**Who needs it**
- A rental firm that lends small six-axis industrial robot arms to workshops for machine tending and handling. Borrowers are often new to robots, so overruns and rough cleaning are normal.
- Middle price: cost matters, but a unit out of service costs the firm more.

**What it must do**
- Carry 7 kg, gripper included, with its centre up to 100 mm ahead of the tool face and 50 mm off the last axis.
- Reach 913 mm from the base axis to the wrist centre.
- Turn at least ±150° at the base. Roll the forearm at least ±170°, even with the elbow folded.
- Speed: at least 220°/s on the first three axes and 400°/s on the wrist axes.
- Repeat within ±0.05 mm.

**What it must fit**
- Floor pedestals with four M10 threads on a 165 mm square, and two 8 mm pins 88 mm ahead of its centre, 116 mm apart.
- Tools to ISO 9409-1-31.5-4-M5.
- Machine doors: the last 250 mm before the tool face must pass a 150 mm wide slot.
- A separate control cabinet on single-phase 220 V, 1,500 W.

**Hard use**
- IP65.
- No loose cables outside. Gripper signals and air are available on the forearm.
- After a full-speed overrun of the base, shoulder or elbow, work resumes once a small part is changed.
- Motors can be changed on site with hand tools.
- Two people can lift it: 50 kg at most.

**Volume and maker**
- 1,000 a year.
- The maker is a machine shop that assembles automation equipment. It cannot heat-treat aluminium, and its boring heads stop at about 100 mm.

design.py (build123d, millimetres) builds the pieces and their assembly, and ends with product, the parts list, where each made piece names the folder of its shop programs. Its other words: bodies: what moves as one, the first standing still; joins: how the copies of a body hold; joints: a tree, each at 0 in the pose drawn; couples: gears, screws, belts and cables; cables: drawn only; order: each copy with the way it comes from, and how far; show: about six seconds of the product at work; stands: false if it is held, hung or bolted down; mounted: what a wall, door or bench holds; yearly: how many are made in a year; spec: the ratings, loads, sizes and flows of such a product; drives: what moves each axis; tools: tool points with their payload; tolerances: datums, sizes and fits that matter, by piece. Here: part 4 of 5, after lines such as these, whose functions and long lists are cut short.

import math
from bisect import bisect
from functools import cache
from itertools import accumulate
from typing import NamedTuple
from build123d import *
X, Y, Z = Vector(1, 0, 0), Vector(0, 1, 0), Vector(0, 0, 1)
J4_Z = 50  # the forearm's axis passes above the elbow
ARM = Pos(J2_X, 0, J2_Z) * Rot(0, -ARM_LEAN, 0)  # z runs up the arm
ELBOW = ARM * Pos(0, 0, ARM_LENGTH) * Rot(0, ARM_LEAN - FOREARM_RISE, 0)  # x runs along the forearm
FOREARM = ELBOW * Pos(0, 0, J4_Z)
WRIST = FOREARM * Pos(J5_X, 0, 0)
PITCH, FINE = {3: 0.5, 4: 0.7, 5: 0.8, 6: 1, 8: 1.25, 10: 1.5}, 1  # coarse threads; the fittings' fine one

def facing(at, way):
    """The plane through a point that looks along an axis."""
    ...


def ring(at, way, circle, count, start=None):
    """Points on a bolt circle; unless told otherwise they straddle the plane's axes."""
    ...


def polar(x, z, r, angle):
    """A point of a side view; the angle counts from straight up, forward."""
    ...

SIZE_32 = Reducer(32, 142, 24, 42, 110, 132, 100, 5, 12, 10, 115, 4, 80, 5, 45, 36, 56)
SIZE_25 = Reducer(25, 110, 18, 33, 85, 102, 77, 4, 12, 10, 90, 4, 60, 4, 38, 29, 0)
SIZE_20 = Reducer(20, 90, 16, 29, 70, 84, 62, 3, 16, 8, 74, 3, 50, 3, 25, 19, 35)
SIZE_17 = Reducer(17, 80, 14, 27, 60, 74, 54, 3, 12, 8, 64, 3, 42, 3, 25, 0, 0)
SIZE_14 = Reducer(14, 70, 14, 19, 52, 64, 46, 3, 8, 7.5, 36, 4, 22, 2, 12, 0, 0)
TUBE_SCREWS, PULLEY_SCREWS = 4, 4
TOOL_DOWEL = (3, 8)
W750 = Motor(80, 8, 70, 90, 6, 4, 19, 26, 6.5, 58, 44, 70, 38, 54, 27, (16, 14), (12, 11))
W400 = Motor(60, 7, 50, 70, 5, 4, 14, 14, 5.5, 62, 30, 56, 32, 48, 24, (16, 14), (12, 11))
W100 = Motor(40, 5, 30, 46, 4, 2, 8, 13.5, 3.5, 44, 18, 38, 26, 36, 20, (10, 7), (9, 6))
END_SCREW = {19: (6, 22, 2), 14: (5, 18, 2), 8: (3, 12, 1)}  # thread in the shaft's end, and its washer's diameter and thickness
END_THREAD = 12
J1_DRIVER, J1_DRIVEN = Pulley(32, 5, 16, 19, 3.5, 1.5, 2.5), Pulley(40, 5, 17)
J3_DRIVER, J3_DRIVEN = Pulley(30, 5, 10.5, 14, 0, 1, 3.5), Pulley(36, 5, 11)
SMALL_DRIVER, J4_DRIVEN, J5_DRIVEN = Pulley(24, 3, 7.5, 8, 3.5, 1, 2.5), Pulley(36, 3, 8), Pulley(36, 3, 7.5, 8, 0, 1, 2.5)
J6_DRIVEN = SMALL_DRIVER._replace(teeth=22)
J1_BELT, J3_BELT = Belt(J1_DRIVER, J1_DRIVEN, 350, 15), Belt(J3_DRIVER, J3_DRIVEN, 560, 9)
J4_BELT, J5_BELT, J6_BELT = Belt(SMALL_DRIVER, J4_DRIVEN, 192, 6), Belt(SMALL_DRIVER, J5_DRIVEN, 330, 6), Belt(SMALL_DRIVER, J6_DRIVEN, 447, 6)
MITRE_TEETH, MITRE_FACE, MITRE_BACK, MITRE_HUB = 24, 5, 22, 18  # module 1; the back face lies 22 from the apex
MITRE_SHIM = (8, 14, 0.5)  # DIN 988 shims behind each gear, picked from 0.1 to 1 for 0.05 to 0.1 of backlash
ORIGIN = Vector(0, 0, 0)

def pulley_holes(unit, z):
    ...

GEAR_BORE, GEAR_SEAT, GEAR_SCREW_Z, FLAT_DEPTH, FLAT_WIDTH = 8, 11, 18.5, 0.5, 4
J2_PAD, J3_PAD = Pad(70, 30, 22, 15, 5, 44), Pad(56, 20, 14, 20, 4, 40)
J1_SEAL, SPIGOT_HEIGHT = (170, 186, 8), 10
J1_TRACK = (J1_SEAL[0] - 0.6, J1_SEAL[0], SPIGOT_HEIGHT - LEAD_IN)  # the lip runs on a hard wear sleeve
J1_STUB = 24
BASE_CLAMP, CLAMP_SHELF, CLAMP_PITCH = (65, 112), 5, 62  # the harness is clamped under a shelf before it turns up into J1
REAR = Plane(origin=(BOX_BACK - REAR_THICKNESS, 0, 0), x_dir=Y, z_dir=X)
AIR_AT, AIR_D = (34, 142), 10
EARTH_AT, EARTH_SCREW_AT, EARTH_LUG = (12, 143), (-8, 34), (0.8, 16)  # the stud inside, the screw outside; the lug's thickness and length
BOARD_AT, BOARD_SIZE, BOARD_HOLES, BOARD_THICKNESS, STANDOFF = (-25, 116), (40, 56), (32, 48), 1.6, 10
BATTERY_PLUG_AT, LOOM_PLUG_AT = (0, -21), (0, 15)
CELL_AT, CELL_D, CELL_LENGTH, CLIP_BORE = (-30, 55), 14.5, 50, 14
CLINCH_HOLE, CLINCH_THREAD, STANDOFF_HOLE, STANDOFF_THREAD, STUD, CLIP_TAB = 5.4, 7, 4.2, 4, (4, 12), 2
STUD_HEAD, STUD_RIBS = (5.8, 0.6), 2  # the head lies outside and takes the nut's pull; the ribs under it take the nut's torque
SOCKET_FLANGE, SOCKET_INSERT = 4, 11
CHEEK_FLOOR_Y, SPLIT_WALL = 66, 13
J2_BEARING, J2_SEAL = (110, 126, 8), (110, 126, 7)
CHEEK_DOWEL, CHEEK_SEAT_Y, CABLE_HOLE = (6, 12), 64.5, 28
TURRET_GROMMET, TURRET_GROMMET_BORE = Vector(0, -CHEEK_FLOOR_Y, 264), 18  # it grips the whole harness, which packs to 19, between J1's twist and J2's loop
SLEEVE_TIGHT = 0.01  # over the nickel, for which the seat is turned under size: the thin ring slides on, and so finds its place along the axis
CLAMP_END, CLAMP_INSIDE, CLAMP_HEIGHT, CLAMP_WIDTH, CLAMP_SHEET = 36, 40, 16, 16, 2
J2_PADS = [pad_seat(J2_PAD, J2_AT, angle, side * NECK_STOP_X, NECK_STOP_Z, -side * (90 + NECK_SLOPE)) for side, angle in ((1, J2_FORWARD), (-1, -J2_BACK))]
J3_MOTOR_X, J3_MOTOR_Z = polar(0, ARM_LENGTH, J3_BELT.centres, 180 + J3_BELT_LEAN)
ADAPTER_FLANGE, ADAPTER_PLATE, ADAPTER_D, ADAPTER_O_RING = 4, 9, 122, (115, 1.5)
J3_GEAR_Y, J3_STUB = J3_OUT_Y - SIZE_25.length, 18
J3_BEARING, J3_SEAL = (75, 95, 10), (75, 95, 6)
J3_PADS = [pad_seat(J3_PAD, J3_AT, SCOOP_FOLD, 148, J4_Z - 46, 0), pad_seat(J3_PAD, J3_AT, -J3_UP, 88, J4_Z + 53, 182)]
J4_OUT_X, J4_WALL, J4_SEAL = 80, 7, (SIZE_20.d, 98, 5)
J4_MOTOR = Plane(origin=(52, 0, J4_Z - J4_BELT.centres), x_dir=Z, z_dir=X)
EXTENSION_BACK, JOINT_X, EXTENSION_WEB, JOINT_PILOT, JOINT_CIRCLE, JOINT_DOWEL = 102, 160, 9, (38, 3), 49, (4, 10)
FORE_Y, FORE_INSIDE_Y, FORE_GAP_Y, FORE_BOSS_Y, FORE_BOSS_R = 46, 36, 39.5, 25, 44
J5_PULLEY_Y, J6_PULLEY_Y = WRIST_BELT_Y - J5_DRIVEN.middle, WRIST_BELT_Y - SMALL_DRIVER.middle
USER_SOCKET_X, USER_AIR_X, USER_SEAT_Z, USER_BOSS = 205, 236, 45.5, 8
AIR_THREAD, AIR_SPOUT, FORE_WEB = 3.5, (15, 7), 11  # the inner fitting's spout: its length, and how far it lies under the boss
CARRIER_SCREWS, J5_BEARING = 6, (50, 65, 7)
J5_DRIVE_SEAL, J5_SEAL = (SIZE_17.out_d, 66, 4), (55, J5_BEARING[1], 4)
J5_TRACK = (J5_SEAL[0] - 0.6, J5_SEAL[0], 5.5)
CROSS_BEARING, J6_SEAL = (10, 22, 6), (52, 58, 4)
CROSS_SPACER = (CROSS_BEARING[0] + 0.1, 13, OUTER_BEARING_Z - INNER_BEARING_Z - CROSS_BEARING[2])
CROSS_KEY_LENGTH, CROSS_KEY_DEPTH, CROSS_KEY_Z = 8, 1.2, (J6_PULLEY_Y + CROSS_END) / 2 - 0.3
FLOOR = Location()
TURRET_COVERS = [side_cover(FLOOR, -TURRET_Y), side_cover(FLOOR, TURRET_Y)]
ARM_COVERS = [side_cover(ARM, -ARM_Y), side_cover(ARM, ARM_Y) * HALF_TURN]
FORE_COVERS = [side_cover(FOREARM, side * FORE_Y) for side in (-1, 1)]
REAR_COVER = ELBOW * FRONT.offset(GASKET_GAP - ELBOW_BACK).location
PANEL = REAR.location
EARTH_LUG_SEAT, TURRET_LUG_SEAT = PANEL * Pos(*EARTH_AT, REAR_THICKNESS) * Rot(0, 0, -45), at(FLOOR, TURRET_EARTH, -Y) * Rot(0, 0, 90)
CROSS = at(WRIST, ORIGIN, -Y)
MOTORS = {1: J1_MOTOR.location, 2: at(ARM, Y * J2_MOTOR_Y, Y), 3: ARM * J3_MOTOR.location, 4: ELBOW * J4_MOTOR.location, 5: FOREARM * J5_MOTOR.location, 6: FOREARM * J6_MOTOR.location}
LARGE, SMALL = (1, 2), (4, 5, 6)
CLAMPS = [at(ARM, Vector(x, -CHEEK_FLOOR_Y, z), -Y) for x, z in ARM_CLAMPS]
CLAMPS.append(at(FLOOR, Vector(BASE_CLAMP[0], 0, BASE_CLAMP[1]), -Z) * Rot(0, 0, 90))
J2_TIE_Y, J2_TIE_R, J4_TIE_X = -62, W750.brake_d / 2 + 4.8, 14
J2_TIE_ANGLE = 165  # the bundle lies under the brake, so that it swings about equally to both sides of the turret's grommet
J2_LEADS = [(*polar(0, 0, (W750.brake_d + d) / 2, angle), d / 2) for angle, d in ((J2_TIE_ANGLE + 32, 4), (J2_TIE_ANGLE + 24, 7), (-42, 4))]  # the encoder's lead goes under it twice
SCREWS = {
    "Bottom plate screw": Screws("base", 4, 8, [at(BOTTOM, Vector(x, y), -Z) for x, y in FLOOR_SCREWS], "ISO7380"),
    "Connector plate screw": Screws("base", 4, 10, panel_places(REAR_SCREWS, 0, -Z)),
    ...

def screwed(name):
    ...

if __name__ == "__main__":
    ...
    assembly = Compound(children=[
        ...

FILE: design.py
        *screwed("Turret earth screw"),  # Turret earth screw, thread lock
        *screwed("J2 pad screw"),  # J2 pad screw, thread lock
        *screwed("Turret cover screw"),  # Turret cover screw, locking patch
        *screwed("J2 end screw"),  # J2 end screw, thread lock
        *screwed("J2 motor screw"),  # J2 motor screw, thread lock
        *screwed("J2 flange screw"),  # J2 flange screw, thread lock
        *screwed("J3 output screw"),  # J3 output screw, thread lock
        *screwed("J3 motor screw"),  # J3 motor screw, thread lock
        *screwed("J3 plate screw"),  # J3 plate screw, thread lock
        *screwed("Arm cheek screw"),  # Arm cheek screw, thread lock
        *screwed("J3 sleeve screw"),  # J3 sleeve screw, thread lock
        *screwed("Arm clamp screw"),  # Arm clamp screw, thread lock
        *screwed("J3 pad screw"),  # J3 pad screw, thread lock
        *screwed("J3 fold pad screw"),  # J3 fold pad screw, thread lock
        *screwed("Arm cover screw"),  # Arm cover screw, locking patch
        *screwed("J3 end screw"),  # J3 end screw, thread lock
        *screwed("J3 pulley screw"),  # J3 pulley screw, thread lock
        *screwed("J3 flange screw"),  # J3 flange screw, thread lock
        *screwed("J4 output screw"),  # J4 output screw, thread lock
        *screwed("J4 motor screw"),  # J4 motor screw, thread lock
        *screwed("J4 plate screw"),  # J4 plate screw, thread lock
        *screwed("Elbow cover screw"),  # Elbow cover screw, locking patch
        *screwed("J4 end screw"),  # J4 end screw, thread lock
        *screwed("J4 set screw"),  # J4 set screw, thread lock
        *screwed("J4 flange screw"),  # J4 flange screw, thread lock
        *screwed("J4 tube screw"),  # J4 tube screw, thread lock
        *screwed("Extension screw"),  # Extension screw, thread lock
        *screwed("J5 flange screw"),  # J5 flange screw, thread lock
        *screwed("Carrier screw"),  # Carrier screw, thread lock
        *screwed("J5 motor screw"),  # J5 motor screw, thread lock
        *screwed("J6 motor screw"),  # J6 motor screw, thread lock
        *screwed("J5 plate screw"),  # J5 plate screw, thread lock
        *screwed("J6 plate screw"),  # J6 plate screw, thread lock
        *screwed("Forearm cover screw"),  # Forearm cover screw, locking patch
        *screwed("J5 end screw"),  # J5 end screw, thread lock
        *screwed("J6 end screw"),  # J6 end screw, thread lock
        *screwed("Cross shaft screw"),  # Cross shaft screw, thread lock
        *screwed("J5 pulley screw"),  # J5 pulley screw, thread lock
        *screwed("Cross gear screw"),  # Cross gear screw, thread lock
        *screwed("J6 gear screw"),  # J6 gear screw, thread lock
        *screwed("J5 output screw"),  # J5 output screw, thread lock
        *screwed("J6 flange screw"),  # J6 flange screw, thread lock
        *screwed("Tool flange screw"),  # Tool flange screw, thread lock
    ])


# ================================================================ The product
WHITE, COVER_WHITE, RUBBER = "#f1f1ee paint", "#f1f1ee plastic", "#d5d5d2 rubber"
# The castings leave the foundry in the T6 temper (165 MPa yield, 75 HB at least), which the screw seats and threads need; it is tested before they are milled.
CAST, MOULDED, SPONGE, ALLOY = "aluminium A356", "PC-ABS", "foam", "aluminium 6061-T6"


def made(folder, material, finish):
    return {"folder": folder, "material": material, "finish": finish}


def bought(name, material, finish, grams=None, threads=()):
    return {"bought": name, "material": material, "finish": finish, **({"grams": grams} if grams else {}), **({"threads": list(threads)} if threads else {})}


def threads(points, way, d, length, male=False, fine=False):
    return [{"male": male, "d": d, "pitch": FINE if fine else PITCH[d], "from": list(p), "to": list(p + way * length)} for p in points]


def reducer(n, unit, kind, grams, input_threads=()):
    name = f"strain wave reducer size {unit.size}, {REDUCTION[n]}:1, {kind}, with crossed-roller bearing and seals"
    tube = threads(ring(Z * -unit.back, Z, unit.tube_circle, TUBE_SCREWS), Z, 3, unit.back) if unit.tube_circle else ()
    output = threads(ring(Z * unit.length, Z, unit.out_circle, unit.screws), -Z, unit.screw, unit.thread)
    return {f"J{n} flexspline": bought(name, "steel", "blackened steel", round(0.42 * grams), tube),
            f"J{n} circular spline": bought(name, "steel", "steel", round(0.41 * grams), output),
            f"J{n} wave generator": bought(name, "steel", "steel", round(0.17 * grams), input_threads)}


def servo(watts, motor, torque, brake, grams):
    name = f"AC servo motor {watts} W 200 V, {torque} N m, 6000 rpm, with 24 V brake {brake} N m and 23-bit multi-turn absolute encoder; short shaft {motor.shaft_d} x {motor.shaft} with tapped end, to order"
    return {f"{watts} W stator": bought(name, "steel", "black paint", round(0.55 * grams)),
            f"{watts} W rotor": bought(name, "steel", "steel", round(0.21 * grams), threads([Z * motor.shaft], -Z, END_SCREW[motor.shaft_d][0], END_THREAD)),
            f"{watts} W brake": bought(name, "steel", "dark grey paint", round(0.2 * grams)),
            f"{watts} W encoder": bought(name, "PBT-GF30", "black plastic", round(0.04 * grams))}


def bearing(name, kind, grams):
    return {f"{name} {ring_name} ring": bought(kind, "steel", "steel", round(grams * share)) for ring_name, share in (("inner", 0.4), ("outer", 0.6))}


def stock_pulley(pulley, grams):
    return bought(f"HTD {pulley.pitch}M timing pulley, {pulley.teeth} teeth, flanged, bore {pulley.bore} with keyway", "aluminium", "aluminium", grams)


def timing_belt(belt, grams):
    return bought(f"HTD timing belt {belt.length}-{belt.driver.pitch}M-{belt.width}", "rubber", "black rubber", grams)


def stop_pad(pad, shore, grams):
    return bought(f"polyurethane bumper block {pad.length} x {pad.base} x {pad.height}, {shore} Shore A, on a steel plate, for two M{pad.screw}", "rubber", "light grey rubber", grams)


def lip_seal(sizes, grams):
    return bought("rotary shaft seal {} x {} x {}, NBR".format(*sizes), "rubber NBR", "black rubber", grams)


def wear_sleeve(sizes, grams):
    return bought("shaft wear sleeve {} x {} x {}, hard stainless steel, plunge ground".format(*sizes), "stainless steel", "stainless steel", grams)


def screw_name(name):
    """All that moves or shakes is locked: the covers' screws by a nylon patch, since thread lock cracks their plastic."""
    if "cover" in name:
        return name + ", locking patch"
    return name if name.startswith(("Bottom", "Connector", "Socket", "Earth", "Board")) else name + ", thread lock"


def of(name, *numbers):
    """Copies of a piece: those numbered, all of a set of screws, or the only one."""
    count = len(SCREWS[name].places) if name in SCREWS else 1
    return [f"{screw_name(name) if name in SCREWS else name}-{k}" for k in numbers or range(1, count + 1)]


def each(*names):
    return [copy for name in names for copy in of(name)]


REDUCTION = {1: 80, 2: 100, 3: 80, 4: 50, 5: 50, 6: 50}
MOTOR_COPY = {1: (750, 1), 2: (750, 2), 3: (400, 1), 4: (100, 1), 5: (100, 2), 6: (100, 3)}

PIECES = {
    "Base": made("base", CAST, WHITE),
    "Turret": made("turret", CAST, WHITE),
    "Turret cheek": made("turret_cheek", CAST, WHITE),
    "Upper arm": made("upper_arm", CAST, WHITE),
    "Arm cheek": made("arm_cheek", CAST, WHITE),
    "Elbow housing": made("elbow_housing", CAST, WHITE),
    "Forearm extension": made("forearm_extension", CAST, WHITE),
    "Forearm": made("forearm", CAST, WHITE),
    "Wrist housing": made("wrist_housing", CAST, WHITE),
    "Near turret cover": made("near_turret_cover", MOULDED, COVER_WHITE),
    "Far turret cover": made("far_turret_cover", MOULDED, COVER_WHITE),
    "Arm cover": made("arm_cover", MOULDED, COVER_WHITE),
    "Elbow cover": made("elbow_cover", MOULDED, COVER_WHITE),
    "Forearm cover": made("forearm_cover", MOULDED, COVER_WHITE),
    "Bottom gasket": made("bottom_gasket", SPONGE, RUBBER),
    "Connector gasket": made("connector_gasket", SPONGE, RUBBER),
    "Turret gasket": made("turret_gasket", SPONGE, RUBBER),
    "Arm gasket": made("arm_gasket", SPONGE, RUBBER),
    "Elbow gasket": made("elbow_gasket", SPONGE, RUBBER),
    "Forearm gasket": made("forearm_gasket", SPONGE, RUBBER),
    "Bottom plate": made("bottom_plate", "steel DC01", "zinc steel"),
    "Connector plate": made("connector_plate", "aluminium 5052-H32", "aluminium"),
    "J1 stop": made("j1_stop", "structural steel S355", WHITE),
    "J1 motor plate": made("j1_motor_plate", "mild steel S235", "zinc steel"),
    "J3 motor plate": made("j3_motor_plate", "mild steel S235", "zinc steel"),
    "Wrist motor plate": made("wrist_motor_plate", "mild steel S235", "zinc steel"),
    "Harness clamp": made("harness_clamp", "galvanised steel DX51D", "zinc steel"),
    "Clamp pad": made("clamp_pad", "rubber NBR", "black rubber"),
    "J3 pad spacer": made("j3_pad_spacer", ALLOY, "anodised aluminium"),
    "J2 motor adapter": made("j2_motor_adapter", ALLOY, "aluminium"),
    "J2 sleeve": made("j2_sleeve", "steel C45", "nickel"),
    "J3 sleeve": made("j3_sleeve", "steel C45", "nickel"),
    "J1 cable tube": made("j1_cable_tube", "acetal (POM)", "white plastic"),
    "J4 cable tube": made("j4_cable_tube", "acetal (POM)", "white plastic"),
    "J1 pulley": made("j1_pulley", ALLOY, "anodised aluminium"),
    "J3 pulley": made("j3_pulley", ALLOY, "anodised aluminium"),
    "J4 pulley": made("j4_pulley", ALLOY, "anodised aluminium"),
    "Cross shaft carrier": made("cross_shaft_carrier", ALLOY, "aluminium"),
    "Cross shaft": made("cross_shaft", "steel C45", "steel"),
    "Seal ring": made("seal_ring", ALLOY, "black anodised aluminium"),
    "Tool flange": made("tool_flange", "steel C45", "blackened steel"),
    "Battery board": made("battery_board", "FR4", "green plastic"),
    **reducer(1, SIZE_32, "hollow shaft", 3100, threads(pulley_holes(SIZE_32, SIZE_32.length + J1_STUB), -Z, 3, 8)),
    **reducer(2, SIZE_32, "keyed input bore", 3100),
    **reducer(3, SIZE_25, "hollow shaft", 1600, threads(pulley_holes(SIZE_25, SIZE_25.length + J3_STUB), -Z, 3, 8)),
    **reducer(4, SIZE_20, "hollow shaft with two flats", 1000),
    **reducer(5, SIZE_17, "keyed input shaft", 750, threads([Z * (FORE_Y - J5_PULLEY_Y - J5_DRIVEN.length + J5_DRIVEN.recess + 0.5)], Z, 3, END_THREAD)),
    **reducer(6, SIZE_14, "input shaft", 480),
    **servo(750, W750, 2.39, 3.2, 2900),
    **servo(400, W400, 1.27, 1.5, 1600),
    **servo(100, W100, 0.32, 0.32, 650),
    **bearing("J2 bearing", "thin-section four-point ball bearing {} x {} x {}, clearance C3".format(*J2_BEARING), 130),
    **bearing("J3 bearing", "ball bearing 6815-2RS C3, {} x {} x {}".format(*J3_BEARING), 150),
    **bearing("J5 bearing", "ball bearing 6810-2RS, {} x {} x {}".format(*J5_BEARING), 52),
    "Cross bearing inner ring": {"bought": "BEARING 6900"},
    "Cross bearing outer ring": {"bought": "BEARING 6900"},
    # The lip seals are narrower than DIN 3760's, and are ordered by size from a seal maker.
    "J1 seal": lip_seal(J1_SEAL, 60),
    "J1 wear sleeve": wear_sleeve(J1_TRACK, 13),
    "J2 seal": lip_seal(J2_SEAL, 35),
    "J3 seal": lip_seal(J3_SEAL, 28),
    "J4 seal": lip_seal(J4_SEAL, 12),
    "J5 seal": lip_seal(J5_SEAL, 7),
    "J5 drive seal": lip_seal(J5_DRIVE_SEAL, 5),
    "J5 wear sleeve": wear_sleeve(J5_TRACK, 2),
    "J6 seal": lip_seal(J6_SEAL, 4),
    "Adapter O-ring": {"bought": "ORING {}x{}".format(*ADAPTER_O_RING), "material": "rubber NBR"},
    "J1 motor pulley": stock_pulley(J1_DRIVER, 83),
    "J3 motor pulley": stock_pulley(J3_DRIVER, 47),
    "J6 pulley": stock_pulley(J6_DRIVEN, 8),
    "Small pulley": stock_pulley(SMALL_DRIVER, 9),
    "J5 pulley": stock_pulley(J5_DRIVEN, 20),
    "J1 belt": timing_belt(J1_BELT, 21),
    "J3 belt": timing_belt(J3_BELT, 20),
    "J4 belt": timing_belt(J4_BELT, 3),
    "J5 belt": timing_belt(J5_BELT, 5),
    "J6 belt": timing_belt(J6_BELT, 7),
    "Mitre gear": bought(f"mitre gear module 1, {MITRE_TEETH} teeth, hardened steel, bore {GEAR_BORE}", "steel", "steel", 23, threads([Vector(MITRE_HUB / 2, 0, GEAR_SCREW_Z)], -X, 3, (MITRE_HUB - GEAR_BORE) / 2)),
    "Cross shaft key": bought(f"parallel key DIN 6885 A 2 x 2 x {CROSS_KEY_LENGTH}", "steel", "steel"),
    "Mitre shim": bought("shim rings DIN 988 {} x {}, {} in all".format(*MITRE_SHIM), "steel", "steel"),
    "Bearing spacer": bought(f"spacer sleeve {CROSS_BEARING[0]} x {CROSS_SPACER[1]} x {CROSS_SPACER[2]:g}", "steel", "steel"),
    "Large end washer": bought("shaft end washer 6.4 x 22 x 2", "steel", "zinc steel"),
    "J3 end washer": bought("shaft end washer 5.3 x 18 x 2", "steel", "zinc steel"),
    "Small end washer": bought("shaft end washer 3.2 x 12 x 1", "steel", "zinc steel"),
    "J1 plate washer": {"bought": "ISO7089 M5"},
    "J3 plate washer": {"bought": "ISO7089 M4"},
    "Wrist plate washer": {"bought": "ISO7089 M3"},
    "Earth washer": {"bought": "ISO7089 M4"},
    "Cheek dowel": {"bought": "ISO2338 {}x{}".format(*CHEEK_DOWEL)},
    "Extension dowel": {"bought": "ISO2338 {}x{}".format(*JOINT_DOWEL)},
    "Tool flange dowel": {"bought": "ISO2338 {}x{}".format(*TOOL_DOWEL)},
    "J2 stop pad": stop_pad(J2_PAD, 95, 65),
    "J3 stop pad": stop_pad(J3_PAD, 90, 37),
    "Multipole socket": bought("heavy-duty bulkhead socket size 10B with seal and earth contact; modules of 8 poles 16 A 400 V, 12 poles 10 A 250 V, 36 poles 4 A 32 V", "aluminium", "grey paint", 190),
    "Air union": bought("push-in bulkhead union for 4 mm tube, with sealing ring", "brass", "nickel", 12, threads([ORIGIN], Z, AIR_D, 12, True, fine=True)),
    "Union nut": bought("lock nut M10 x 1", "brass", "nickel", 2, threads([Z * 3], -Z, AIR_D, 3, fine=True)),
    "User socket": bought("M12 panel socket, 8 poles, 2 A 30 V, with cap", "brass", "nickel", 25, threads([ORIGIN], -Z, 12, 8, True, fine=True)),
    "Air port": bought("push-in fitting for 4 mm tube, M5", "brass", "nickel", 2, threads([ORIGIN], -Z, 5, AIR_THREAD, True)),
    "Air elbow": bought("swivel push-in elbow for 4 mm tube, M5, with thread sealant", "brass", "nickel", 5, threads([ORIGIN], -Z, 5, AIR_THREAD, True)),
    "Harness grommet": bought(f"slit cable bush for a hole of {CABLE_HOLE}, NBR", "rubber NBR", "black rubber", 8),
    "Turret grommet": bought(f"slit cable bush for a hole of {CABLE_HOLE}, bore {TURRET_GROMMET_BORE}, NBR", "rubber NBR", "black rubber", 6),
    "J2 cable tie": bought("cable tie 3.6 x 370", "PA6", "black plastic", 1),
    "J4 cable tie": bought("cable tie 3.6 x 200", "PA6", "black plastic", 1),
    "Clinch nut": bought("blind self-clinching nut M4, closed end", "steel", "zinc steel", 2, threads([Z * -0.9], Z, 4, CLINCH_THREAD)),
    "Standoff": bought(f"blind self-clinching standoff M3 x {STANDOFF}", "steel", "zinc steel", 1, threads([Z * STANDOFF], -Z, 3, STANDOFF_THREAD)),
    "Stud": bought("self-clinching stud M{} x {} with ribbed head".format(*STUD), "steel", "zinc steel", 1, threads([Z * STUD_RIBS], Z, STUD[0], STUD[1] - STUD_RIBS, True)),
    "Lock nut": {"bought": "ISO10511 M4"},
    "Earth lug": bought("ring terminal M4 for 2.5 mm2, tinned copper", "copper", "tin", 1),
    "Encoder battery": bought("primary lithium cell ER14505 3.6 V 2.6 Ah with lead and keyed plug", "steel", "purple plastic", 19),
    "Cell clip": {**bought(f"nylon P-clip {CLIP_BORE}", "PA6", "black plastic", 2), "flexible": True},
    **{screw_name(name): {"bought": f"{s.standard} M{s.d}x{s.length}", **({"finish": "stainless steel"} if "cover" in name else {"finish": "zinc steel"} if "stop" in name else {})} for name, s in SCREWS.items()},
}


def motor_part(n, part):
    watts, copy = MOTOR_COPY[n]
    return f"{watts} W {part}-{copy}"


def motor_case(n):
    return [motor_part(n, part) for part in ("stator", "brake", "encoder")]


def plate_washers(n):
    return of("Wrist plate washer", *range(4 * n - 15, 4 * n - 11)) if n in SMALL else of(f"J{n} plate washer", 1, 2, 3, 4)


BODIES = {
    "base": ["Base-1"],
    "turret": [*each("Turret", "Turret cheek", "Near turret cover", "Far turret cover", "J1 flexspline", "J1 seal", "J1 cable tube", "J2 circular spline", "J2 sleeve", "J2 bearing inner ring", "Turret grommet"),
               *of("Turret gasket", 1, 2), *of("Cheek dowel", 1, 2), *of("J2 stop pad", 1, 2), "Earth lug-2", "Earth washer-2"],
    "upper arm": [*each("Upper arm", "Arm cheek", "J2 flexspline", "J2 motor adapter", "Adapter O-ring", "J2 bearing outer ring", "J2 seal", "J3 circular spline", "J3 sleeve", "J3 bearing inner ring",
                        "J3 motor plate", "J3 belt", "J2 cable tie", "J3 pad spacer"), *motor_case(2), *motor_case(3), *plate_washers(3), *of("Arm cover", 1, 2), *of("Arm gasket", 1, 2), *of("Cheek dowel", 3, 4), *of("J3 stop pad", 1, 2),
                  *of("Harness clamp", 1, 2), *of("Clamp pad", 1, 2, 4, 5)],
    "elbow": [*each("Elbow housing", "Elbow cover", "Elbow gasket", "J3 flexspline", "J3 bearing outer ring", "J3 seal", "J4 circular spline", "J4 seal", "J4 belt", "Wrist motor plate", "J4 cable tie"),
              *motor_case(4), *plate_washers(4)],
    "forearm": [*each("Forearm", "Forearm extension", "Extension dowel", "J4 flexspline", "J4 cable tube", "J5 flexspline", "J5 belt", "J6 belt", "Cross shaft carrier", "J5 bearing inner ring", "J5 wear sleeve", "J5 drive seal",
                      "User socket", "Air port", "Air elbow", "Harness grommet"), *motor_case(5), *motor_case(6), *plate_washers(5), *plate_washers(6), *of("Wrist motor plate", 2, 3), *of("Forearm cover", 1, 2), *of("Forearm gasket", 1, 2), *of("Cross bearing outer ring", 1, 2)],
    "wrist": each("Wrist housing", "J5 circular spline", "J5 bearing outer ring", "J5 seal", "J6 flexspline", "Seal ring", "J6 seal"),
    "flange": each("Tool flange", "Tool flange dowel", "J6 circular spline"),
    "J1 motor": [motor_part(1, "rotor"), "J1 motor pulley-1", "Large end washer-1"],
    "J1 input": each("J1 wave generator", "J1 pulley"),
    "J2 motor": [motor_part(2, "rotor"), "J2 wave generator-1", "Large end washer-2"],
    "J3 motor": [motor_part(3, "rotor"), "J3 motor pulley-1", "J3 end washer-1"],
    "J3 input": each("J3 wave generator", "J3 pulley"),
    "J4 motor": [motor_part(4, "rotor"), "Small pulley-1", "Small end washer-1"],
    "J4 input": each("J4 wave generator", "J4 pulley"),
    "J5 motor": [motor_part(5, "rotor"), "Small pulley-2", "Small end washer-2"],
    "J5 input": [*each("J5 wave generator", "J5 pulley"), "Small end washer-5"],
    "J6 motor": [motor_part(6, "rotor"), "Small pulley-3", "Small end washer-3"],
    "cross shaft": [*each("Cross shaft", "Cross shaft key", "Bearing spacer", "Mitre gear", "Mitre shim", "J6 pulley"), *of("Cross bearing inner ring", 1, 2), "Small end washer-4"],
    "J6 input": ["J6 wave generator-1", "Mitre gear-2", "Mitre shim-2"],
}


def point(place, local=ORIGIN):
    return [round(v, 3) for v in (place * Pos(local)).position]


def along(place, way=Z):
    return [round(v, 6) for v in (place * Pos(way)).position - place.position]


def hinge(name, on, moves, place, way=Z, span=None):
    return {"name": name, "type": "hinge", "on": on, "moves": moves, "at": point(place), "axis": along(place, way), **({"range": list(span)} if span else {})}


def spindle(name, on, place, way=Z):
    return hinge(name, on, name, place, way)


def geared(follows, n, ratio, output):
    return {"follows": follows, "drive": f"J{n}", "ratio": ratio, "between": [f"J{n} wave generator-1", f"J{n} {output}-1"], "unit": True}


def belted(n, drive, driver, driven):
    return {"follows": f"J{n} motor", "drive": drive, "between": [driver, driven], "belt": f"J{n} belt-1"}


def drive(n, rated, peak, speed):
    return {"joint": f"J{n}", "by": [motor_part(n, "stator"), motor_part(n, "rotor")], "rated": rated, "peak": peak, "speed": speed, "brake": True}


# ---------------------------------------------------------------- Harness
LINKS = {"base": FLOOR, "turret": FLOOR, "upper arm": ARM, "elbow": ELBOW, "forearm": FOREARM}
LAID_Y, LAID_Z, TIED_Z = -CHEEK_FLOOR_Y - CLAMP_HEIGHT / 2, BASE_CLAMP[1] - CLAMP_HEIGHT / 2, J4_MOTOR.origin.Z + W100.frame / 2 + 4.6  # the bundle's middle where it is held
SOCKET_X, J4_PLUG_Z, LOOP_R = REAR.origin.X + SOCKET_INSERT, J4_MOTOR.origin.Z, 18
# The electric lines are loose, fine-stranded ETFE cores in a braid, which bear twisting as no jacketed cable does.
# Phases and earth have 1 mm2 for J1 and J2, 0.5 for J3 and 0.25 for the wrist; each brake has two cores of 0.25, and the encoders' pairs are screened.
GAUGE = {"power 1": 7, "power 2": 7, "power 3": 5.5, **{f"power {n}": 4.5 for n in SMALL}, **{f"encoder {n}": 4 for n in MOTORS}, "user": 4.5, "air": 4, "earth": 3, "battery": 1.5}
COLOUR = {"power": "orange rubber", "encoder": "green rubber", "user": "grey rubber", "air": "blue plastic", "earth": "yellow plastic", "battery": "red plastic"}


def lay(*columns):
    """Where each line lies in the bundle's section: columns side by side, each stacked about the middle."""
    middles = lambda sizes: [end - size / 2 - sum(sizes) / 2 for size, end in zip(sizes, accumulate(sizes))]
    across = middles([max(GAUGE[line] for line in column) for column in columns])
    return {line: (u, v) for column, u in zip(columns, across) for line, v in zip(column, middles([GAUGE[line] for line in column]))}


COLUMNS = [("power 3", "encoder 3"), ("encoder 6", "power 6"), ("user", "encoder 5"), ("air", "power 5"), ("power 4", "encoder 4"), ("encoder 2", "earth"), ("power 2",)]
TRUNK, BARREL, UPPER, PAIR = lay(*COLUMNS), lay(*COLUMNS[:5]), lay(*COLUMNS[1:5]), lay(COLUMNS[0])
ROUND = lay(COLUMNS[0], ("encoder 6", "user", "power 6", "encoder 5"), ("air", "power 4", "power 5", "encoder 4"), ("encoder 2", "power 2", "earth"))  # 22 across
LOOP = lay(("power 2", "power 3"), ("encoder 2", "encoder 3", "encoder 6", "power 6"), ("user", "encoder 5", "air", "power 5"), ("power 4", "encoder 4", "earth"))  # the thick lines lie outermost in the bend
RING = {line: polar(0, 0, 4.3, 60 * k) for k, line in enumerate(("encoder 5", "power 5", "air", "user", "encoder 6", "power 6"))}  # 13 across

# The lacing that keeps the bundle together isn't drawn
# A station: body, point, heading, the way its columns count, and its lay. The droop in the base lets the connector plate be drawn out for the cell.
IN_BASE = [("base", (SOCKET_X, 35, 93), X, Z, TRUNK), ("base", (-108, 57, 92), X, Z, TRUNK), ("base", (-52, 57, 86), (1, 0, -0.3), Z, TRUNK), ("base", (4, 34, 52), (1, -0.8, -0.6), (0.7, 0.6, 0.6), TRUNK),
           ("base", (63, 0, 38), X, Y, TRUNK), ("base", (87, 0, 62), Z, Y, TRUNK), ("base", (87, 0, LAID_Z - 22), Z, Y, TRUNK), ("base", (BASE_CLAMP[0], 0, LAID_Z), -X, Y, TRUNK),
           ("base", (26, 0, LAID_Z), -X, Y, ROUND), ("base", (0, 0, LAID_Z + 26), Z, Y, ROUND)]
TO_TURRET = IN_BASE + [("turret", (0, 0, 180), Z, (1, 1, 0), ROUND), ("turret", (0, 0, 228), Z, (1, 1, 0), LOOP),
                       *(("turret", TURRET_GROMMET + Y * y, -Y, (1, 0, 1), LOOP) for y in (30, -1))]

# J2's service loop lies in one bow in the wide foot of the cheek's hollow, 185 from the grommet to the tie. The motor's plugs point up the arm, where the loop never passes.
# It is laid with half a turn, which evens out the lines' lengths and is drawn as a crossing
TO_SHOULDER = TO_TURRET + [("turret", (21, -95, 259), (0.9, -0.2, -0.3), (0.6, 0.2, 1), LOOP), ("turret", (58, -91, 271), (0.7, 0.1, 1), (-0.5, 0.9, 0.3), LOOP),
                           ("upper arm", (13, -92, -50), (-0.2, 0.5, 0.7), (0.7, -0.4, 0.4), LOOP)]
TIE_X, TIE_Z = polar(0, 0, J2_TIE_R, J2_TIE_ANGLE)
TO_NECK = TO_SHOULDER + [("upper arm", (TIE_X, J2_TIE_Y, TIE_Z), Y, (-TIE_Z, 0, TIE_X), BARREL), ("upper arm", (6, -36, -44), (0, 1, -0.3), X, BARREL),
                         ("upper arm", (40, -3, -41), (1, 0, 0.6), -Y, BARREL), ("upper arm", (53, -3, -14), (-0.1, 0, 1), -Y, BARREL), ("upper arm", (45, -4, 30), Z, -Y, BARREL),
                         ("upper arm", (35, -4, 62), (-0.6, 0, 1), -Y, BARREL), ("upper arm", (14, -6, 98), (-0.4, -0.1, 1), (0.4, -1, 0), BARREL)]
# J3's leads have a loop, so that the motor is plugged in outside the arm and then slid into it.
TO_J3 = TO_NECK + [("upper arm", (x, 4 + 4 * k, z), (dx, 0.1, dz), (dz, 0, -dx), PAIR) for k, (x, z, dx, dz) in enumerate(((-22, 160, 0, 1), (0, 182, 1, 0), (22, 160, 0, -1), (0, 138, -1, 0), (-22, 160, 0, 1)))]
TO_J4 = TO_NECK + [("upper arm", (2, -18, 160), (-0.1, -0.1, 1), X, UPPER), ("upper arm", (0, -38.5, 211.5), (0, -0.9, 1), X, UPPER), ("upper arm", (0, LAID_Y, 254), Z, X, UPPER),
                   ("upper arm", (0, LAID_Y, 358), Z, X, UPPER), ("upper arm", (0, -96, 408), Z, X, UPPER), ("elbow", (-4, -68, 6), (0, 1, 0.2), X, UPPER), ("elbow", (-14, -26, TIED_Z - 1), (0, 1, 0.15), X, UPPER),
                   ("elbow", (J4_TIE_X - 2, 0, TIED_Z), X, -Y, UPPER)]
# The wrist's lines make a full loop in the elbow: 450 of free length from the tie to the grommet take J4's twist.
TO_WRIST = TO_J4 + [("elbow", (42, 17, J4_Z + 5), Z, -Y, RING), ("elbow", (12, 15, J4_Z + 2 * LOOP_R), -X, -Y, RING), ("elbow", (-58, 0, J4_Z + 2 * LOOP_R), -X, -Y, RING),
                    ("elbow", (-58 - LOOP_R, 0, J4_Z + LOOP_R), -Z, -Y, RING), ("elbow", (-58, 0, J4_Z), X, -Y, RING), ("elbow", (53, 0, J4_Z), X, -Y, RING),
                    ("forearm", (120, 0, 0), X, -Y, RING), ("forearm", (JOINT_X + FORE_WEB + 2, 0, 0), X, -Y, RING)]


def cable(line, stations, *tail, head=()):
    """One line: its own points (body, point, heading) before and after those in the bundle."""
    frame = lambda centre, heading, across: Plane(origin=centre, z_dir=heading, x_dir=Vector(heading).cross(Vector(across)).cross(Vector(heading)))
    laid = [(body, frame(centre, heading, across).from_local_coords(places[line]), heading) for body, centre, heading, across, places in stations]
    return {"d": GAUGE[line], "finish": COLOUR[line.split()[0]],
            "through": [[body, point(LINKS[body], Vector(p)), along(LINKS[body], Vector(way).normalized())] for body, p, way in (*head, *laid, *tail)]}


def within(body, *points):
    return [(body, p, way) for p, way in points]


def under_tie(k, y, way):
    x, z, _ = J2_LEADS[k]
    return (x, y, z), way


def into_lug(seat):
    return point(seat, Vector(EARTH_LUG[1], 0, 2.3)), along(seat, -X)


# Supply rails, all from the cabinet through the multipole socket. Its two-channel stop circuit cuts the drives and drops the brakes.
#   Motor phases  six drives, 200 V: J1 and J2 4.5 A (13.5 peak) on the 16 A poles; J3 2.8 A (8.4) and J4 to J6 1.1 A (3.3) on the 10 A poles; three cores and earth in each power line
#   Brakes        24 V, 2.3 A in all, one output a drive; two more cores in each power line
#   Encoders      5 V, 0.9 A in all, and a serial pair to each drive; in each encoder line
#   Backup        3.6 V, 0.2 mA, from the cell through fuse, diode and resistor on the battery board, spliced behind the socket into each encoder line
#   User          24 V, 2 A and six signals to the M12 socket on the forearm; air, 6 bar, to the port beside it
#   Earth         2.5 mm2 from the socket to the stud on the connector plate, which is screwed bare to the base, and to the bare boss in the turret's cheek; the other links are bonded by their motors' earth cores
CABLES = [
    cable("power 1", [], *within("base", ((SOCKET_X, 35, 62), X), ((-118, 46, 38), (1, 0.2, -1.4)), ((-80, 48, 12), X), ((-52, 47, 12), X), ((-31, 43, 33), (0, -0.1, 1)), ((-52, 39, 54), -X), ((-76.8, 39, 54), -X))),
    cable("encoder 1", [], *within("base", ((SOCKET_X, 35, 52), X), ((-114, 54, 36), (1, 0.2, -0.4)), ((-40, 55, 22), X), ((-23, 39, 22), -Y), ((-40, 24, 22), -X), ((-78.8, 31, 22.5), -X))),
    cable("power 2", TO_SHOULDER, *within("upper arm", under_tie(1, J2_TIE_Y, Y), ((-13, -45, -37), (-0.6, 0.6, 0.1)), ((-30, -36, -29), (-0.8, 0.1, 0.6)), ((-44, -40, 6), (0.2, -0.1, 1)),
                                          ((-28, -42, 31), (0.7, -0.1, 0.5)), ((-8, -47, 39), (1, -0.4, 0.1)))),
    cable("encoder 2", TO_SHOULDER, *within("upper arm", under_tie(0, J2_TIE_Y, Y), ((-25, -42, -28), (-0.5, 0.2, 0.4)), ((-35, -41, 13), (0.4, -0.3, 1)),
                                            under_tie(2, J2_TIE_Y, -Y), under_tie(2, -67, -Y), ((-6, -83.5, 31), X))),
    cable("power 3", TO_J3, *within("upper arm", ((-37, 7, 225), Z), ((-37, 7, 251), Z), ((-11.3, 7, J3_MOTOR_Z + 32), X))),
    cable("encoder 3", TO_J3, *within("upper arm", ((-33, -12, 222), (0, -0.5, 1)), ((-32, -21, 250), Z), ((-9.4, -21, J3_MOTOR_Z + 28), X))),
    cable("power 4", TO_J4, *within("elbow", ((32, -12, TIED_Z + 2), (0.8, -0.6, 0)), ((43, -23, J4_PLUG_Z + 16), (0.1, -0.6, -0.9)), ((24, -31, J4_PLUG_Z - 1), (-0.8, 0.1, -0.1)), ((-1.5, -23.5, J4_PLUG_Z), -X))),
    cable("encoder 4", TO_J4, *within("elbow", ((25, -10, TIED_Z - 1.5), (1, -0.4, 0.1)), ((36, -22, J4_PLUG_Z + 17), (0.1, -1, -1)), ((21, -33, J4_PLUG_Z + 4), (-0.8, -0.1, -0.1)),
                                      ((-4, -36, J4_PLUG_Z + 2), (-1, -0.5, 0)), ((-28, -26, J4_PLUG_Z), (-0.3, 1, 0)))),
    cable("power 5", TO_WRIST, *within("forearm", ((222, -14, -29), X), ((262, -14, -29), X), ((287, -14, -5), Z))),
    cable("encoder 5", TO_WRIST, *within("forearm", ((222, -8, -33), X), ((262, -24, -32), (1, -0.4, 0)), ((288, -36, -4.5), Z))),
    cable("power 6", TO_WRIST, ("forearm", (214, 14, 0), X)),
    cable("encoder 6", TO_WRIST, ("forearm", (215, 36, 1), (1, 0.7, 0))),
    cable("user", TO_WRIST, ("forearm", (USER_SOCKET_X, 0, USER_SEAT_Z - USER_BOSS), Z)),
    cable("air", TO_WRIST[2:], *within("forearm", ((198, -7, 17), (1, 0, 1.1)), ((USER_AIR_X - AIR_SPOUT[0], 0, USER_SEAT_Z - USER_BOSS - AIR_SPOUT[1]), X)),
          head=within("base", ((SOCKET_X + 1, *AIR_AT), X), ((-129, 48, 125), (0.6, 0.6, -0.7)), ((-98, 60, 114), (1, 0, -0.3)))),
    cable("earth", TO_TURRET, *within("turret", ((7, -79, 285), (0.4, 0.1, 0.9)), ((40, -71.5, 308), X), into_lug(TURRET_LUG_SEAT))),
    cable("earth", [], *within("base", ((SOCKET_X, 24, 100), X), ((-135, 33, 114), (0, 0.6, 1)), ((-147, 33, 126), (-1, -0.6, 0.2)), into_lug(EARTH_LUG_SEAT))),
    cable("battery", [], *within("base", ((-149.7, CELL_AT[0], CELL_AT[1] + CELL_LENGTH / 2), Z), ((-140.5, -37, 88), (1, -0.5, 0)), ((-128, -33, 91), (0.1, 1, 0.3)),
                                 ((-143, BOARD_AT[0], BOARD_AT[1] + BATTERY_PLUG_AT[1]), -X))),
    cable("battery", [], *within("base", ((-143, BOARD_AT[0], BOARD_AT[1] + LOOM_PLUG_AT[1]), X), ((-133, -8, 116), (0, 1, -1)), ((SOCKET_X, 12, 98), -X))),
]


# ---------------------------------------------------------------- Order of assembly
def put(copies, place, way=Z, travel=40):
    return {"put": [copies] if isinstance(copies, str) else copies, "from": along(place, way), "travel": travel}


def screw_in(name, *numbers):
    """Screws that come in along their own axis, which is the same for all of the step."""
    screws = SCREWS[name]
    return put(of(name, *numbers), screws.places[numbers[0] - 1 if numbers else 0], Z, screws.length + 3)


def gear_unit(n):
    return each(f"J{n} flexspline", f"J{n} circular spline", f"J{n} wave generator")


def rings(name, copy=1):
    return [f"{name} inner ring-{copy}", f"{name} outer ring-{copy}"]


def group(name, first, *steps):
    return {"group": name, "steps": [{"put": [first] if isinstance(first, str) else first}, *steps]}


def motor_group(n, plate, pulley, washer):
    return group(f"J{n} motor set", [*motor_case(n), motor_part(n, "rotor")], put(plate, MOTORS[n]), screw_in(f"J{n} motor screw"), put(pulley, MOTORS[n]), put(washer, MOTORS[n]), screw_in(f"J{n} end screw"))


def belt_on(n):
    """The endless belt is walked onto both pulleys with the motor at the slack end of its slots, and tensioned before the screws are tightened; listed as threaded in last"""
    return [put(plate_washers(n), SCREWS[f"J{n} plate screw"].places[0], Z, 5), screw_in(f"J{n} plate screw"), {"put": [f"J{n} belt-1"], "in_place": "threaded"}]


def pads_on(n, link, places):
    return [step for k, seat in enumerate(places, 1) for step in (put(f"J{n} stop pad-{k}", link * seat, Z, 20), screw_in(f"J{n} pad screw", 2 * k - 1, 2 * k))]


def lined_clamp(k):
    return group(f"clamp set {k}", f"Harness clamp-{k}", put(f"Clamp pad-{k + len(CLAMPS)}", CLAMPS[k - 1], -Z, 20))


def cover_on(cover, gasket, place, screws, *numbers):
    return [put(gasket, place), put(cover, place), screw_in(screws, *numbers)]


FIRST_SIX, SECOND_SIX = range(1, 7), range(7, 13)
ORDER = [
    {"put": ["Base-1"]},
    put(each("J1 stop", "J1 wear sleeve"), FLOOR),
    screw_in("J1 stop screw"),
    group("J1 reducer set", gear_unit(1), put("J1 cable tube-1", FLOOR, Z, 100), screw_in("J1 tube screw"), put("J1 pulley-1", FLOOR, -Z), screw_in("J1 pulley screw")),
    group("turret set", "Turret-1", put("@J1 reducer set", FLOOR, -Z, 80), screw_in("J1 flange screw"), put("J1 seal-1", FLOOR, -Z, 80), put(of("Cheek dowel", 1, 2), FLOOR, -Y),
          *pads_on(2, FLOOR, J2_PADS)),
    put("@turret set", FLOOR, Z, 100),
    screw_in("J1 output screw"),
    motor_group(1, "J1 motor plate-1", "J1 motor pulley-1", "Large end washer-1"),
    put("@J1 motor set", FLOOR, -Z, 180),
    *belt_on(1),
    # Shoulder
    group("J2 drive set", [*motor_case(2), motor_part(2, "rotor")], put("J2 motor adapter-1", ARM, Y), screw_in("J2 motor screw"), put("Adapter O-ring-1", ARM, Y), put(gear_unit(2), ARM, Y),
          put("Large end washer-2", ARM, Y), screw_in("J2 end screw")),
    group("arm set", "Upper arm-1", put(rings("J2 bearing"), ARM, -Y), put("J2 seal-1", ARM, -Y), put(of("Cheek dowel", 3, 4), ARM, -Y), put("@J2 drive set", ARM, Y, 170), screw_in("J2 flange screw"),
          put("J3 pad spacer-1", ARM * J3_PADS[0], Z, 20), put("J3 stop pad-1", ARM * J3_PADS[0], Z, 20), screw_in("J3 fold pad screw"),
          put("J3 stop pad-2", ARM * J3_PADS[1], Z, 20), screw_in("J3 pad screw")),
    put("@arm set", FLOOR, -Y, 200),
    screw_in("J2 output screw"),
    put("Turret cheek-1", FLOOR, -Y, 60),
    screw_in("Turret cheek screw"),
    # The screws of both sleeves and of the carrier are run in loose, and are tightened only after their joint has been turned with its brake released.
    put("J2 sleeve-1", FLOOR, -Y, 70),
    screw_in("J2 sleeve screw"),
    # Elbow
    group("elbow set", "Elbow housing-1", put(rings("J3 bearing"), ELBOW, -Y), put("J3 seal-1", ELBOW, -Y), put("J4 seal-1", ELBOW, X), put(gear_unit(3), ELBOW, Y),
          screw_in("J3 flange screw"), put("J3 pulley-1", ELBOW, Y), screw_in("J3 pulley screw")),
    put("@elbow set", ARM, -Y, 180),
    screw_in("J3 output screw"),
    group("arm cheek set", "Arm cheek-1", put(of("Clamp pad", 1, 2), ARM, -Y)),
    put("@arm cheek set", ARM, -Y),
    screw_in("Arm cheek screw"),
    put("J3 sleeve-1", ARM, -Y, 60),
    screw_in("J3 sleeve screw"),
    motor_group(3, "J3 motor plate-1", "J3 motor pulley-1", "J3 end washer-1"),
    put("@J3 motor set", ARM, Y, 130),
    *belt_on(3),
    # Forearm and wrist
    group("cross gear set", "Cross shaft-1", put("Mitre shim-1", CROSS, -Z), put("Mitre gear-1", CROSS, -Z), screw_in("Cross gear screw")),
    group("cross shaft set", "Cross shaft carrier-1", put(rings("Cross bearing"), CROSS, -Z), put("@cross gear set", CROSS, -Z, 60), put("Bearing spacer-1", CROSS),
          put(rings("Cross bearing", 2), CROSS), put("Cross shaft key-1", CROSS, X, 10), put("J6 pulley-1", CROSS), put("Small end washer-4", CROSS), screw_in("Cross shaft screw"),
          put("J5 wear sleeve-1", CROSS, -Z)),
    group("J6 reducer set", gear_unit(6), put("Mitre shim-2", WRIST, -X), put("Mitre gear-2", WRIST, -X), screw_in("J6 gear screw")),
    group("seal ring set", "Seal ring-1", put("J6 seal-1", WRIST, -X)),
    group("flange set", "Tool flange-1", put("Tool flange dowel-1", WRIST, -X)),
    group("J4 reducer set", gear_unit(4), put("J4 cable tube-1", FOREARM, X, 70), screw_in("J4 tube screw"), put("J4 pulley-1", FOREARM, -X), screw_in("J4 set screw", 1), screw_in("J4 set screw", 2)),
    motor_group(5, "Wrist motor plate-2", "Small pulley-2", "Small end washer-2"),
    motor_group(6, "Wrist motor plate-3", "Small pulley-3", "Small end washer-3"),
    group("forearm set", "Forearm-1", {"put": ["Air elbow-1"], "path": [along(FOREARM, Z * -30), along(FOREARM, Y * 70)]},
          {"put": ["Harness grommet-1"], "path": [along(FOREARM, X * 60), along(FOREARM, Y * 70)]}, put("J5 drive seal-1", WRIST, Y), put("Wrist housing-1", WRIST, X, 110), put(gear_unit(5), WRIST, Y), screw_in("J5 flange screw"),
          screw_in("J5 output screw"), put("J5 pulley-1", WRIST, Y), put("Small end washer-5", WRIST, Y), screw_in("J5 pulley screw"), put(rings("J5 bearing"), CROSS), put("J5 seal-1", CROSS),
          put("@cross shaft set", CROSS, Z, 60), screw_in("Carrier screw"), put("@J6 reducer set", WRIST, X, 70), put("@seal ring set", WRIST, X),
          screw_in("J6 flange screw"), put("@flange set", WRIST, X), screw_in("Tool flange screw"), put("@J5 motor set", FOREARM, Y, 110), *belt_on(5), put("@J6 motor set", FOREARM, -Y, 110), *belt_on(6),
          put(each("User socket", "Air port"), FOREARM), put("Extension dowel-1", FOREARM, -X), put("Forearm extension-1", FOREARM, -X), screw_in("Extension screw"), put("@J4 reducer set", FOREARM, -X),
          screw_in("J4 flange screw")),
    put("@forearm set", FOREARM, X, 70),
    screw_in("J4 output screw"),
    motor_group(4, "Wrist motor plate-1", "Small pulley-1", "Small end washer-1"),
    {"put": ["@J4 motor set"], "path": [along(ELBOW, X * -20), along(ELBOW, Z * 6), along(ELBOW, X * -130)]},
    *belt_on(4),
    # The harness comes with its plugs on, which go through the tubes one after another. The J3 motor is plugged in before it goes into the arm; listed in one go here
    # It is clamped and tied, and plates and covers close the arm.
    *map(lined_clamp, (1, 2, 3)),
    {"put": ["Clamp pad-3"], "path": [[0, 0, -20], [-50, 0, 0], [0, 0, -100]]},
    {"put": ["@clamp set 3"], "path": [[0, 0, -20], [-50, 0, 0], [0, 0, -100]]},
    screw_in("Base clamp screw"),
    put("Turret grommet-1", FLOOR, -Y),
    {"put": each("J2 cable tie", "J4 cable tie"), "in_place": "tied"},
    *(put(f"@clamp set {k}", FLOOR, -Y) for k in (1, 2)),
    screw_in("Arm clamp screw"),
    put("Earth lug-2", FLOOR, -Y),
    put("Earth washer-2", FLOOR, -Y),
    screw_in("Turret earth screw"),
    group("cell set", "Cell clip-1", put("Encoder battery-1", PANEL, -Y, 60)),
    group("panel set", "Connector plate-1", put(of("Clinch nut", 1, 2, 3, 4, 5), PANEL), put(of("Standoff", 1, 2, 3, 4) + of("Stud", 1, 2), PANEL, -Z), put("Multipole socket-1", PANEL, -Z), screw_in("Socket screw"),
          put("Air union-1", PANEL, -Z), put("Union nut-1", PANEL), put("Earth washer-1", PANEL, -Z), screw_in("Earth screw"), put("Battery board-1", PANEL), screw_in("Board screw"),
          put(["@cell set"], PANEL), put("Earth lug-1", PANEL), put(of("Lock nut", 1, 2), PANEL)),
    put("Connector gasket-1", PANEL, -Z),
    put("@panel set", PANEL, -Z),
    screw_in("Connector plate screw"),
    put("Bottom gasket-1", FLOOR, -Z),
    put("Bottom plate-1", FLOOR, -Z),
    screw_in("Bottom plate screw"),
    *cover_on("Near turret cover-1", "Turret gasket-1", TURRET_COVERS[0], "Turret cover screw", *FIRST_SIX),
    *cover_on("Far turret cover-1", "Turret gasket-2", TURRET_COVERS[1], "Turret cover screw", *SECOND_SIX),
    *cover_on("Arm cover-1", "Arm gasket-1", ARM_COVERS[0], "Arm cover screw", *FIRST_SIX),
    *cover_on("Arm cover-2", "Arm gasket-2", ARM_COVERS[1], "Arm cover screw", *SECOND_SIX),
    *cover_on("Elbow cover-1", "Elbow gasket-1", REAR_COVER, "Elbow cover screw"),
    *cover_on("Forearm cover-1", "Forearm gasket-1", FORE_COVERS[0], "Forearm cover screw", *FIRST_SIX),
    *cover_on("Forearm cover-2", "Forearm gasket-2", FORE_COVERS[1], "Forearm cover screw", *SECOND_SIX),
]

PRESSED = [("J1 seal-1", "Turret-1"), ("J2 seal-1", "Upper arm-1"), ("J3 seal-1", "Elbow housing-1"), ("J4 seal-1", "Elbow housing-1"), ("J6 seal-1", "Seal ring-1"),
           ("J5 seal-1", "Wrist housing-1"), ("J5 drive seal-1", "Forearm-1"), ("J5 wear sleeve-1", "Cross shaft carrier-1"),
           ("J2 bearing outer ring-1", "Upper arm-1"), ("J3 bearing outer ring-1", "Elbow housing-1"), ("J5 bearing outer ring-1", "Wrist housing-1"),
           ("J2 bearing inner ring-1", "J2 sleeve-1"), ("J3 bearing inner ring-1", "J3 sleeve-1"),
           ("J1 wear sleeve-1", "Base-1"), ("Harness grommet-1", "Forearm-1"), ("Turret grommet-1", "Turret cheek-1"), ("Extension dowel-1", "Forearm-1"), ("Tool flange dowel-1", "Tool flange-1"),
           *((ring_copy, "Cross shaft carrier-1") for ring_copy in of("Cross bearing outer ring", 1, 2)),
           *zip(of("Cheek dowel", 1, 2, 3, 4), ["Turret-1"] * 2 + ["Upper arm-1"] * 2), *((copy, "Connector plate-1") for copy in of("Clinch nut", 1, 2, 3, 4, 5) + of("Standoff", 1, 2, 3, 4) + of("Stud", 1, 2))]
GLUED = list(zip(of("Clamp pad", *range(1, 7)), ["Arm cheek-1", "Arm cheek-1", "Base-1", *of("Harness clamp", 1, 2, 3)]))
TIED = [("J2 cable tie-1", motor_part(2, "brake")), ("J4 cable tie-1", motor_part(4, "stator"))]


# The seats of one axis, and the dowels that place a support cheek, are finished in one set-up; their position zones, that over the upper arm's length, and that of what is cut in another set-up
IN_LINE, ALONG_ARM, TURNED_OVER = 0.035, 0.07, 0.1


def sized(at, d, size, position=None):
    """A round feature by a point of its axis. The class is on the size as drawn: JS7 on a bearing's tight seat is M7 on the ring's own size."""
    return {"at": list(at), "d": d, "size": size, **({"position": position} if position else {})}


def fits(feature, size="H7", position=IN_LINE):
    """Seats or holes, halfway down their axes."""
    return [sized(p - feature.way * feature.depth / 2, feature.d, size, position) for p in feature.points]


def pilot_fit(spigot, position):
    return sized(spigot.shoulder + spigot.way * spigot.height / 2, spigot.d, "h7", position)


def slot_fit(slot, position):
    """The slot's width and place, by the skin of its two ends."""
    return [{"at": list(end + (end - slot.at) * slot.d / 2 - slot.way * slot.depth / 2), "size": "H8", "position": position} for end in slot.ends]


def on_floor(bore, r):
    return list(facing(bore.points[0], bore.way).from_local_coords((-r, 0, -bore.depth)))


def drawing(datums, features):
    return {"general": "ISO 2768-mK", "datums": datums, "features": features}


def seated(pilot, *features, floor=False, size="H7"):
    """A drawing whose datums are a pilot and the face at its mouth, or at its floor."""
    rim = lambda out, down: list(facing(pilot.points[0], pilot.way).from_local_coords((pilot.d / 2 + out, 0, -down)))
    return drawing([rim(-2, pilot.depth) if floor else rim(2, 0), rim(0, pilot.depth / 2)], [*fits(pilot, size, None), *features])


def cheek_drawing(cuts):
    return seated(cuts.sleeve_bore, *fits(cuts.dowel), *slot_fit(cuts.slot, IN_LINE), size="H9")


def turned_drawing(face, rounds, *features):
    """face: the (diameter, z) at which a turned piece seats; rounds: (diameter, z, class) of its fits, of which the first is the datum."""
    return drawing([[d / 2, 0, z] for d, z, *_ in (face, rounds[0])], [*(sized(Z * z, d, size, IN_LINE if k else None) for k, (d, z, size) in enumerate(rounds)), *features])


def sleeve_drawing(sleeve):
    return turned_drawing((sleeve.d + 3, 0), [(sleeve.d + SLEEVE_TIGHT, sleeve.length / 2, "h6")])


def cap_pulley_drawing(unit):
    return turned_drawing((unit.hollow_d, 0), [(unit.shaft_d, -1, "H7")])
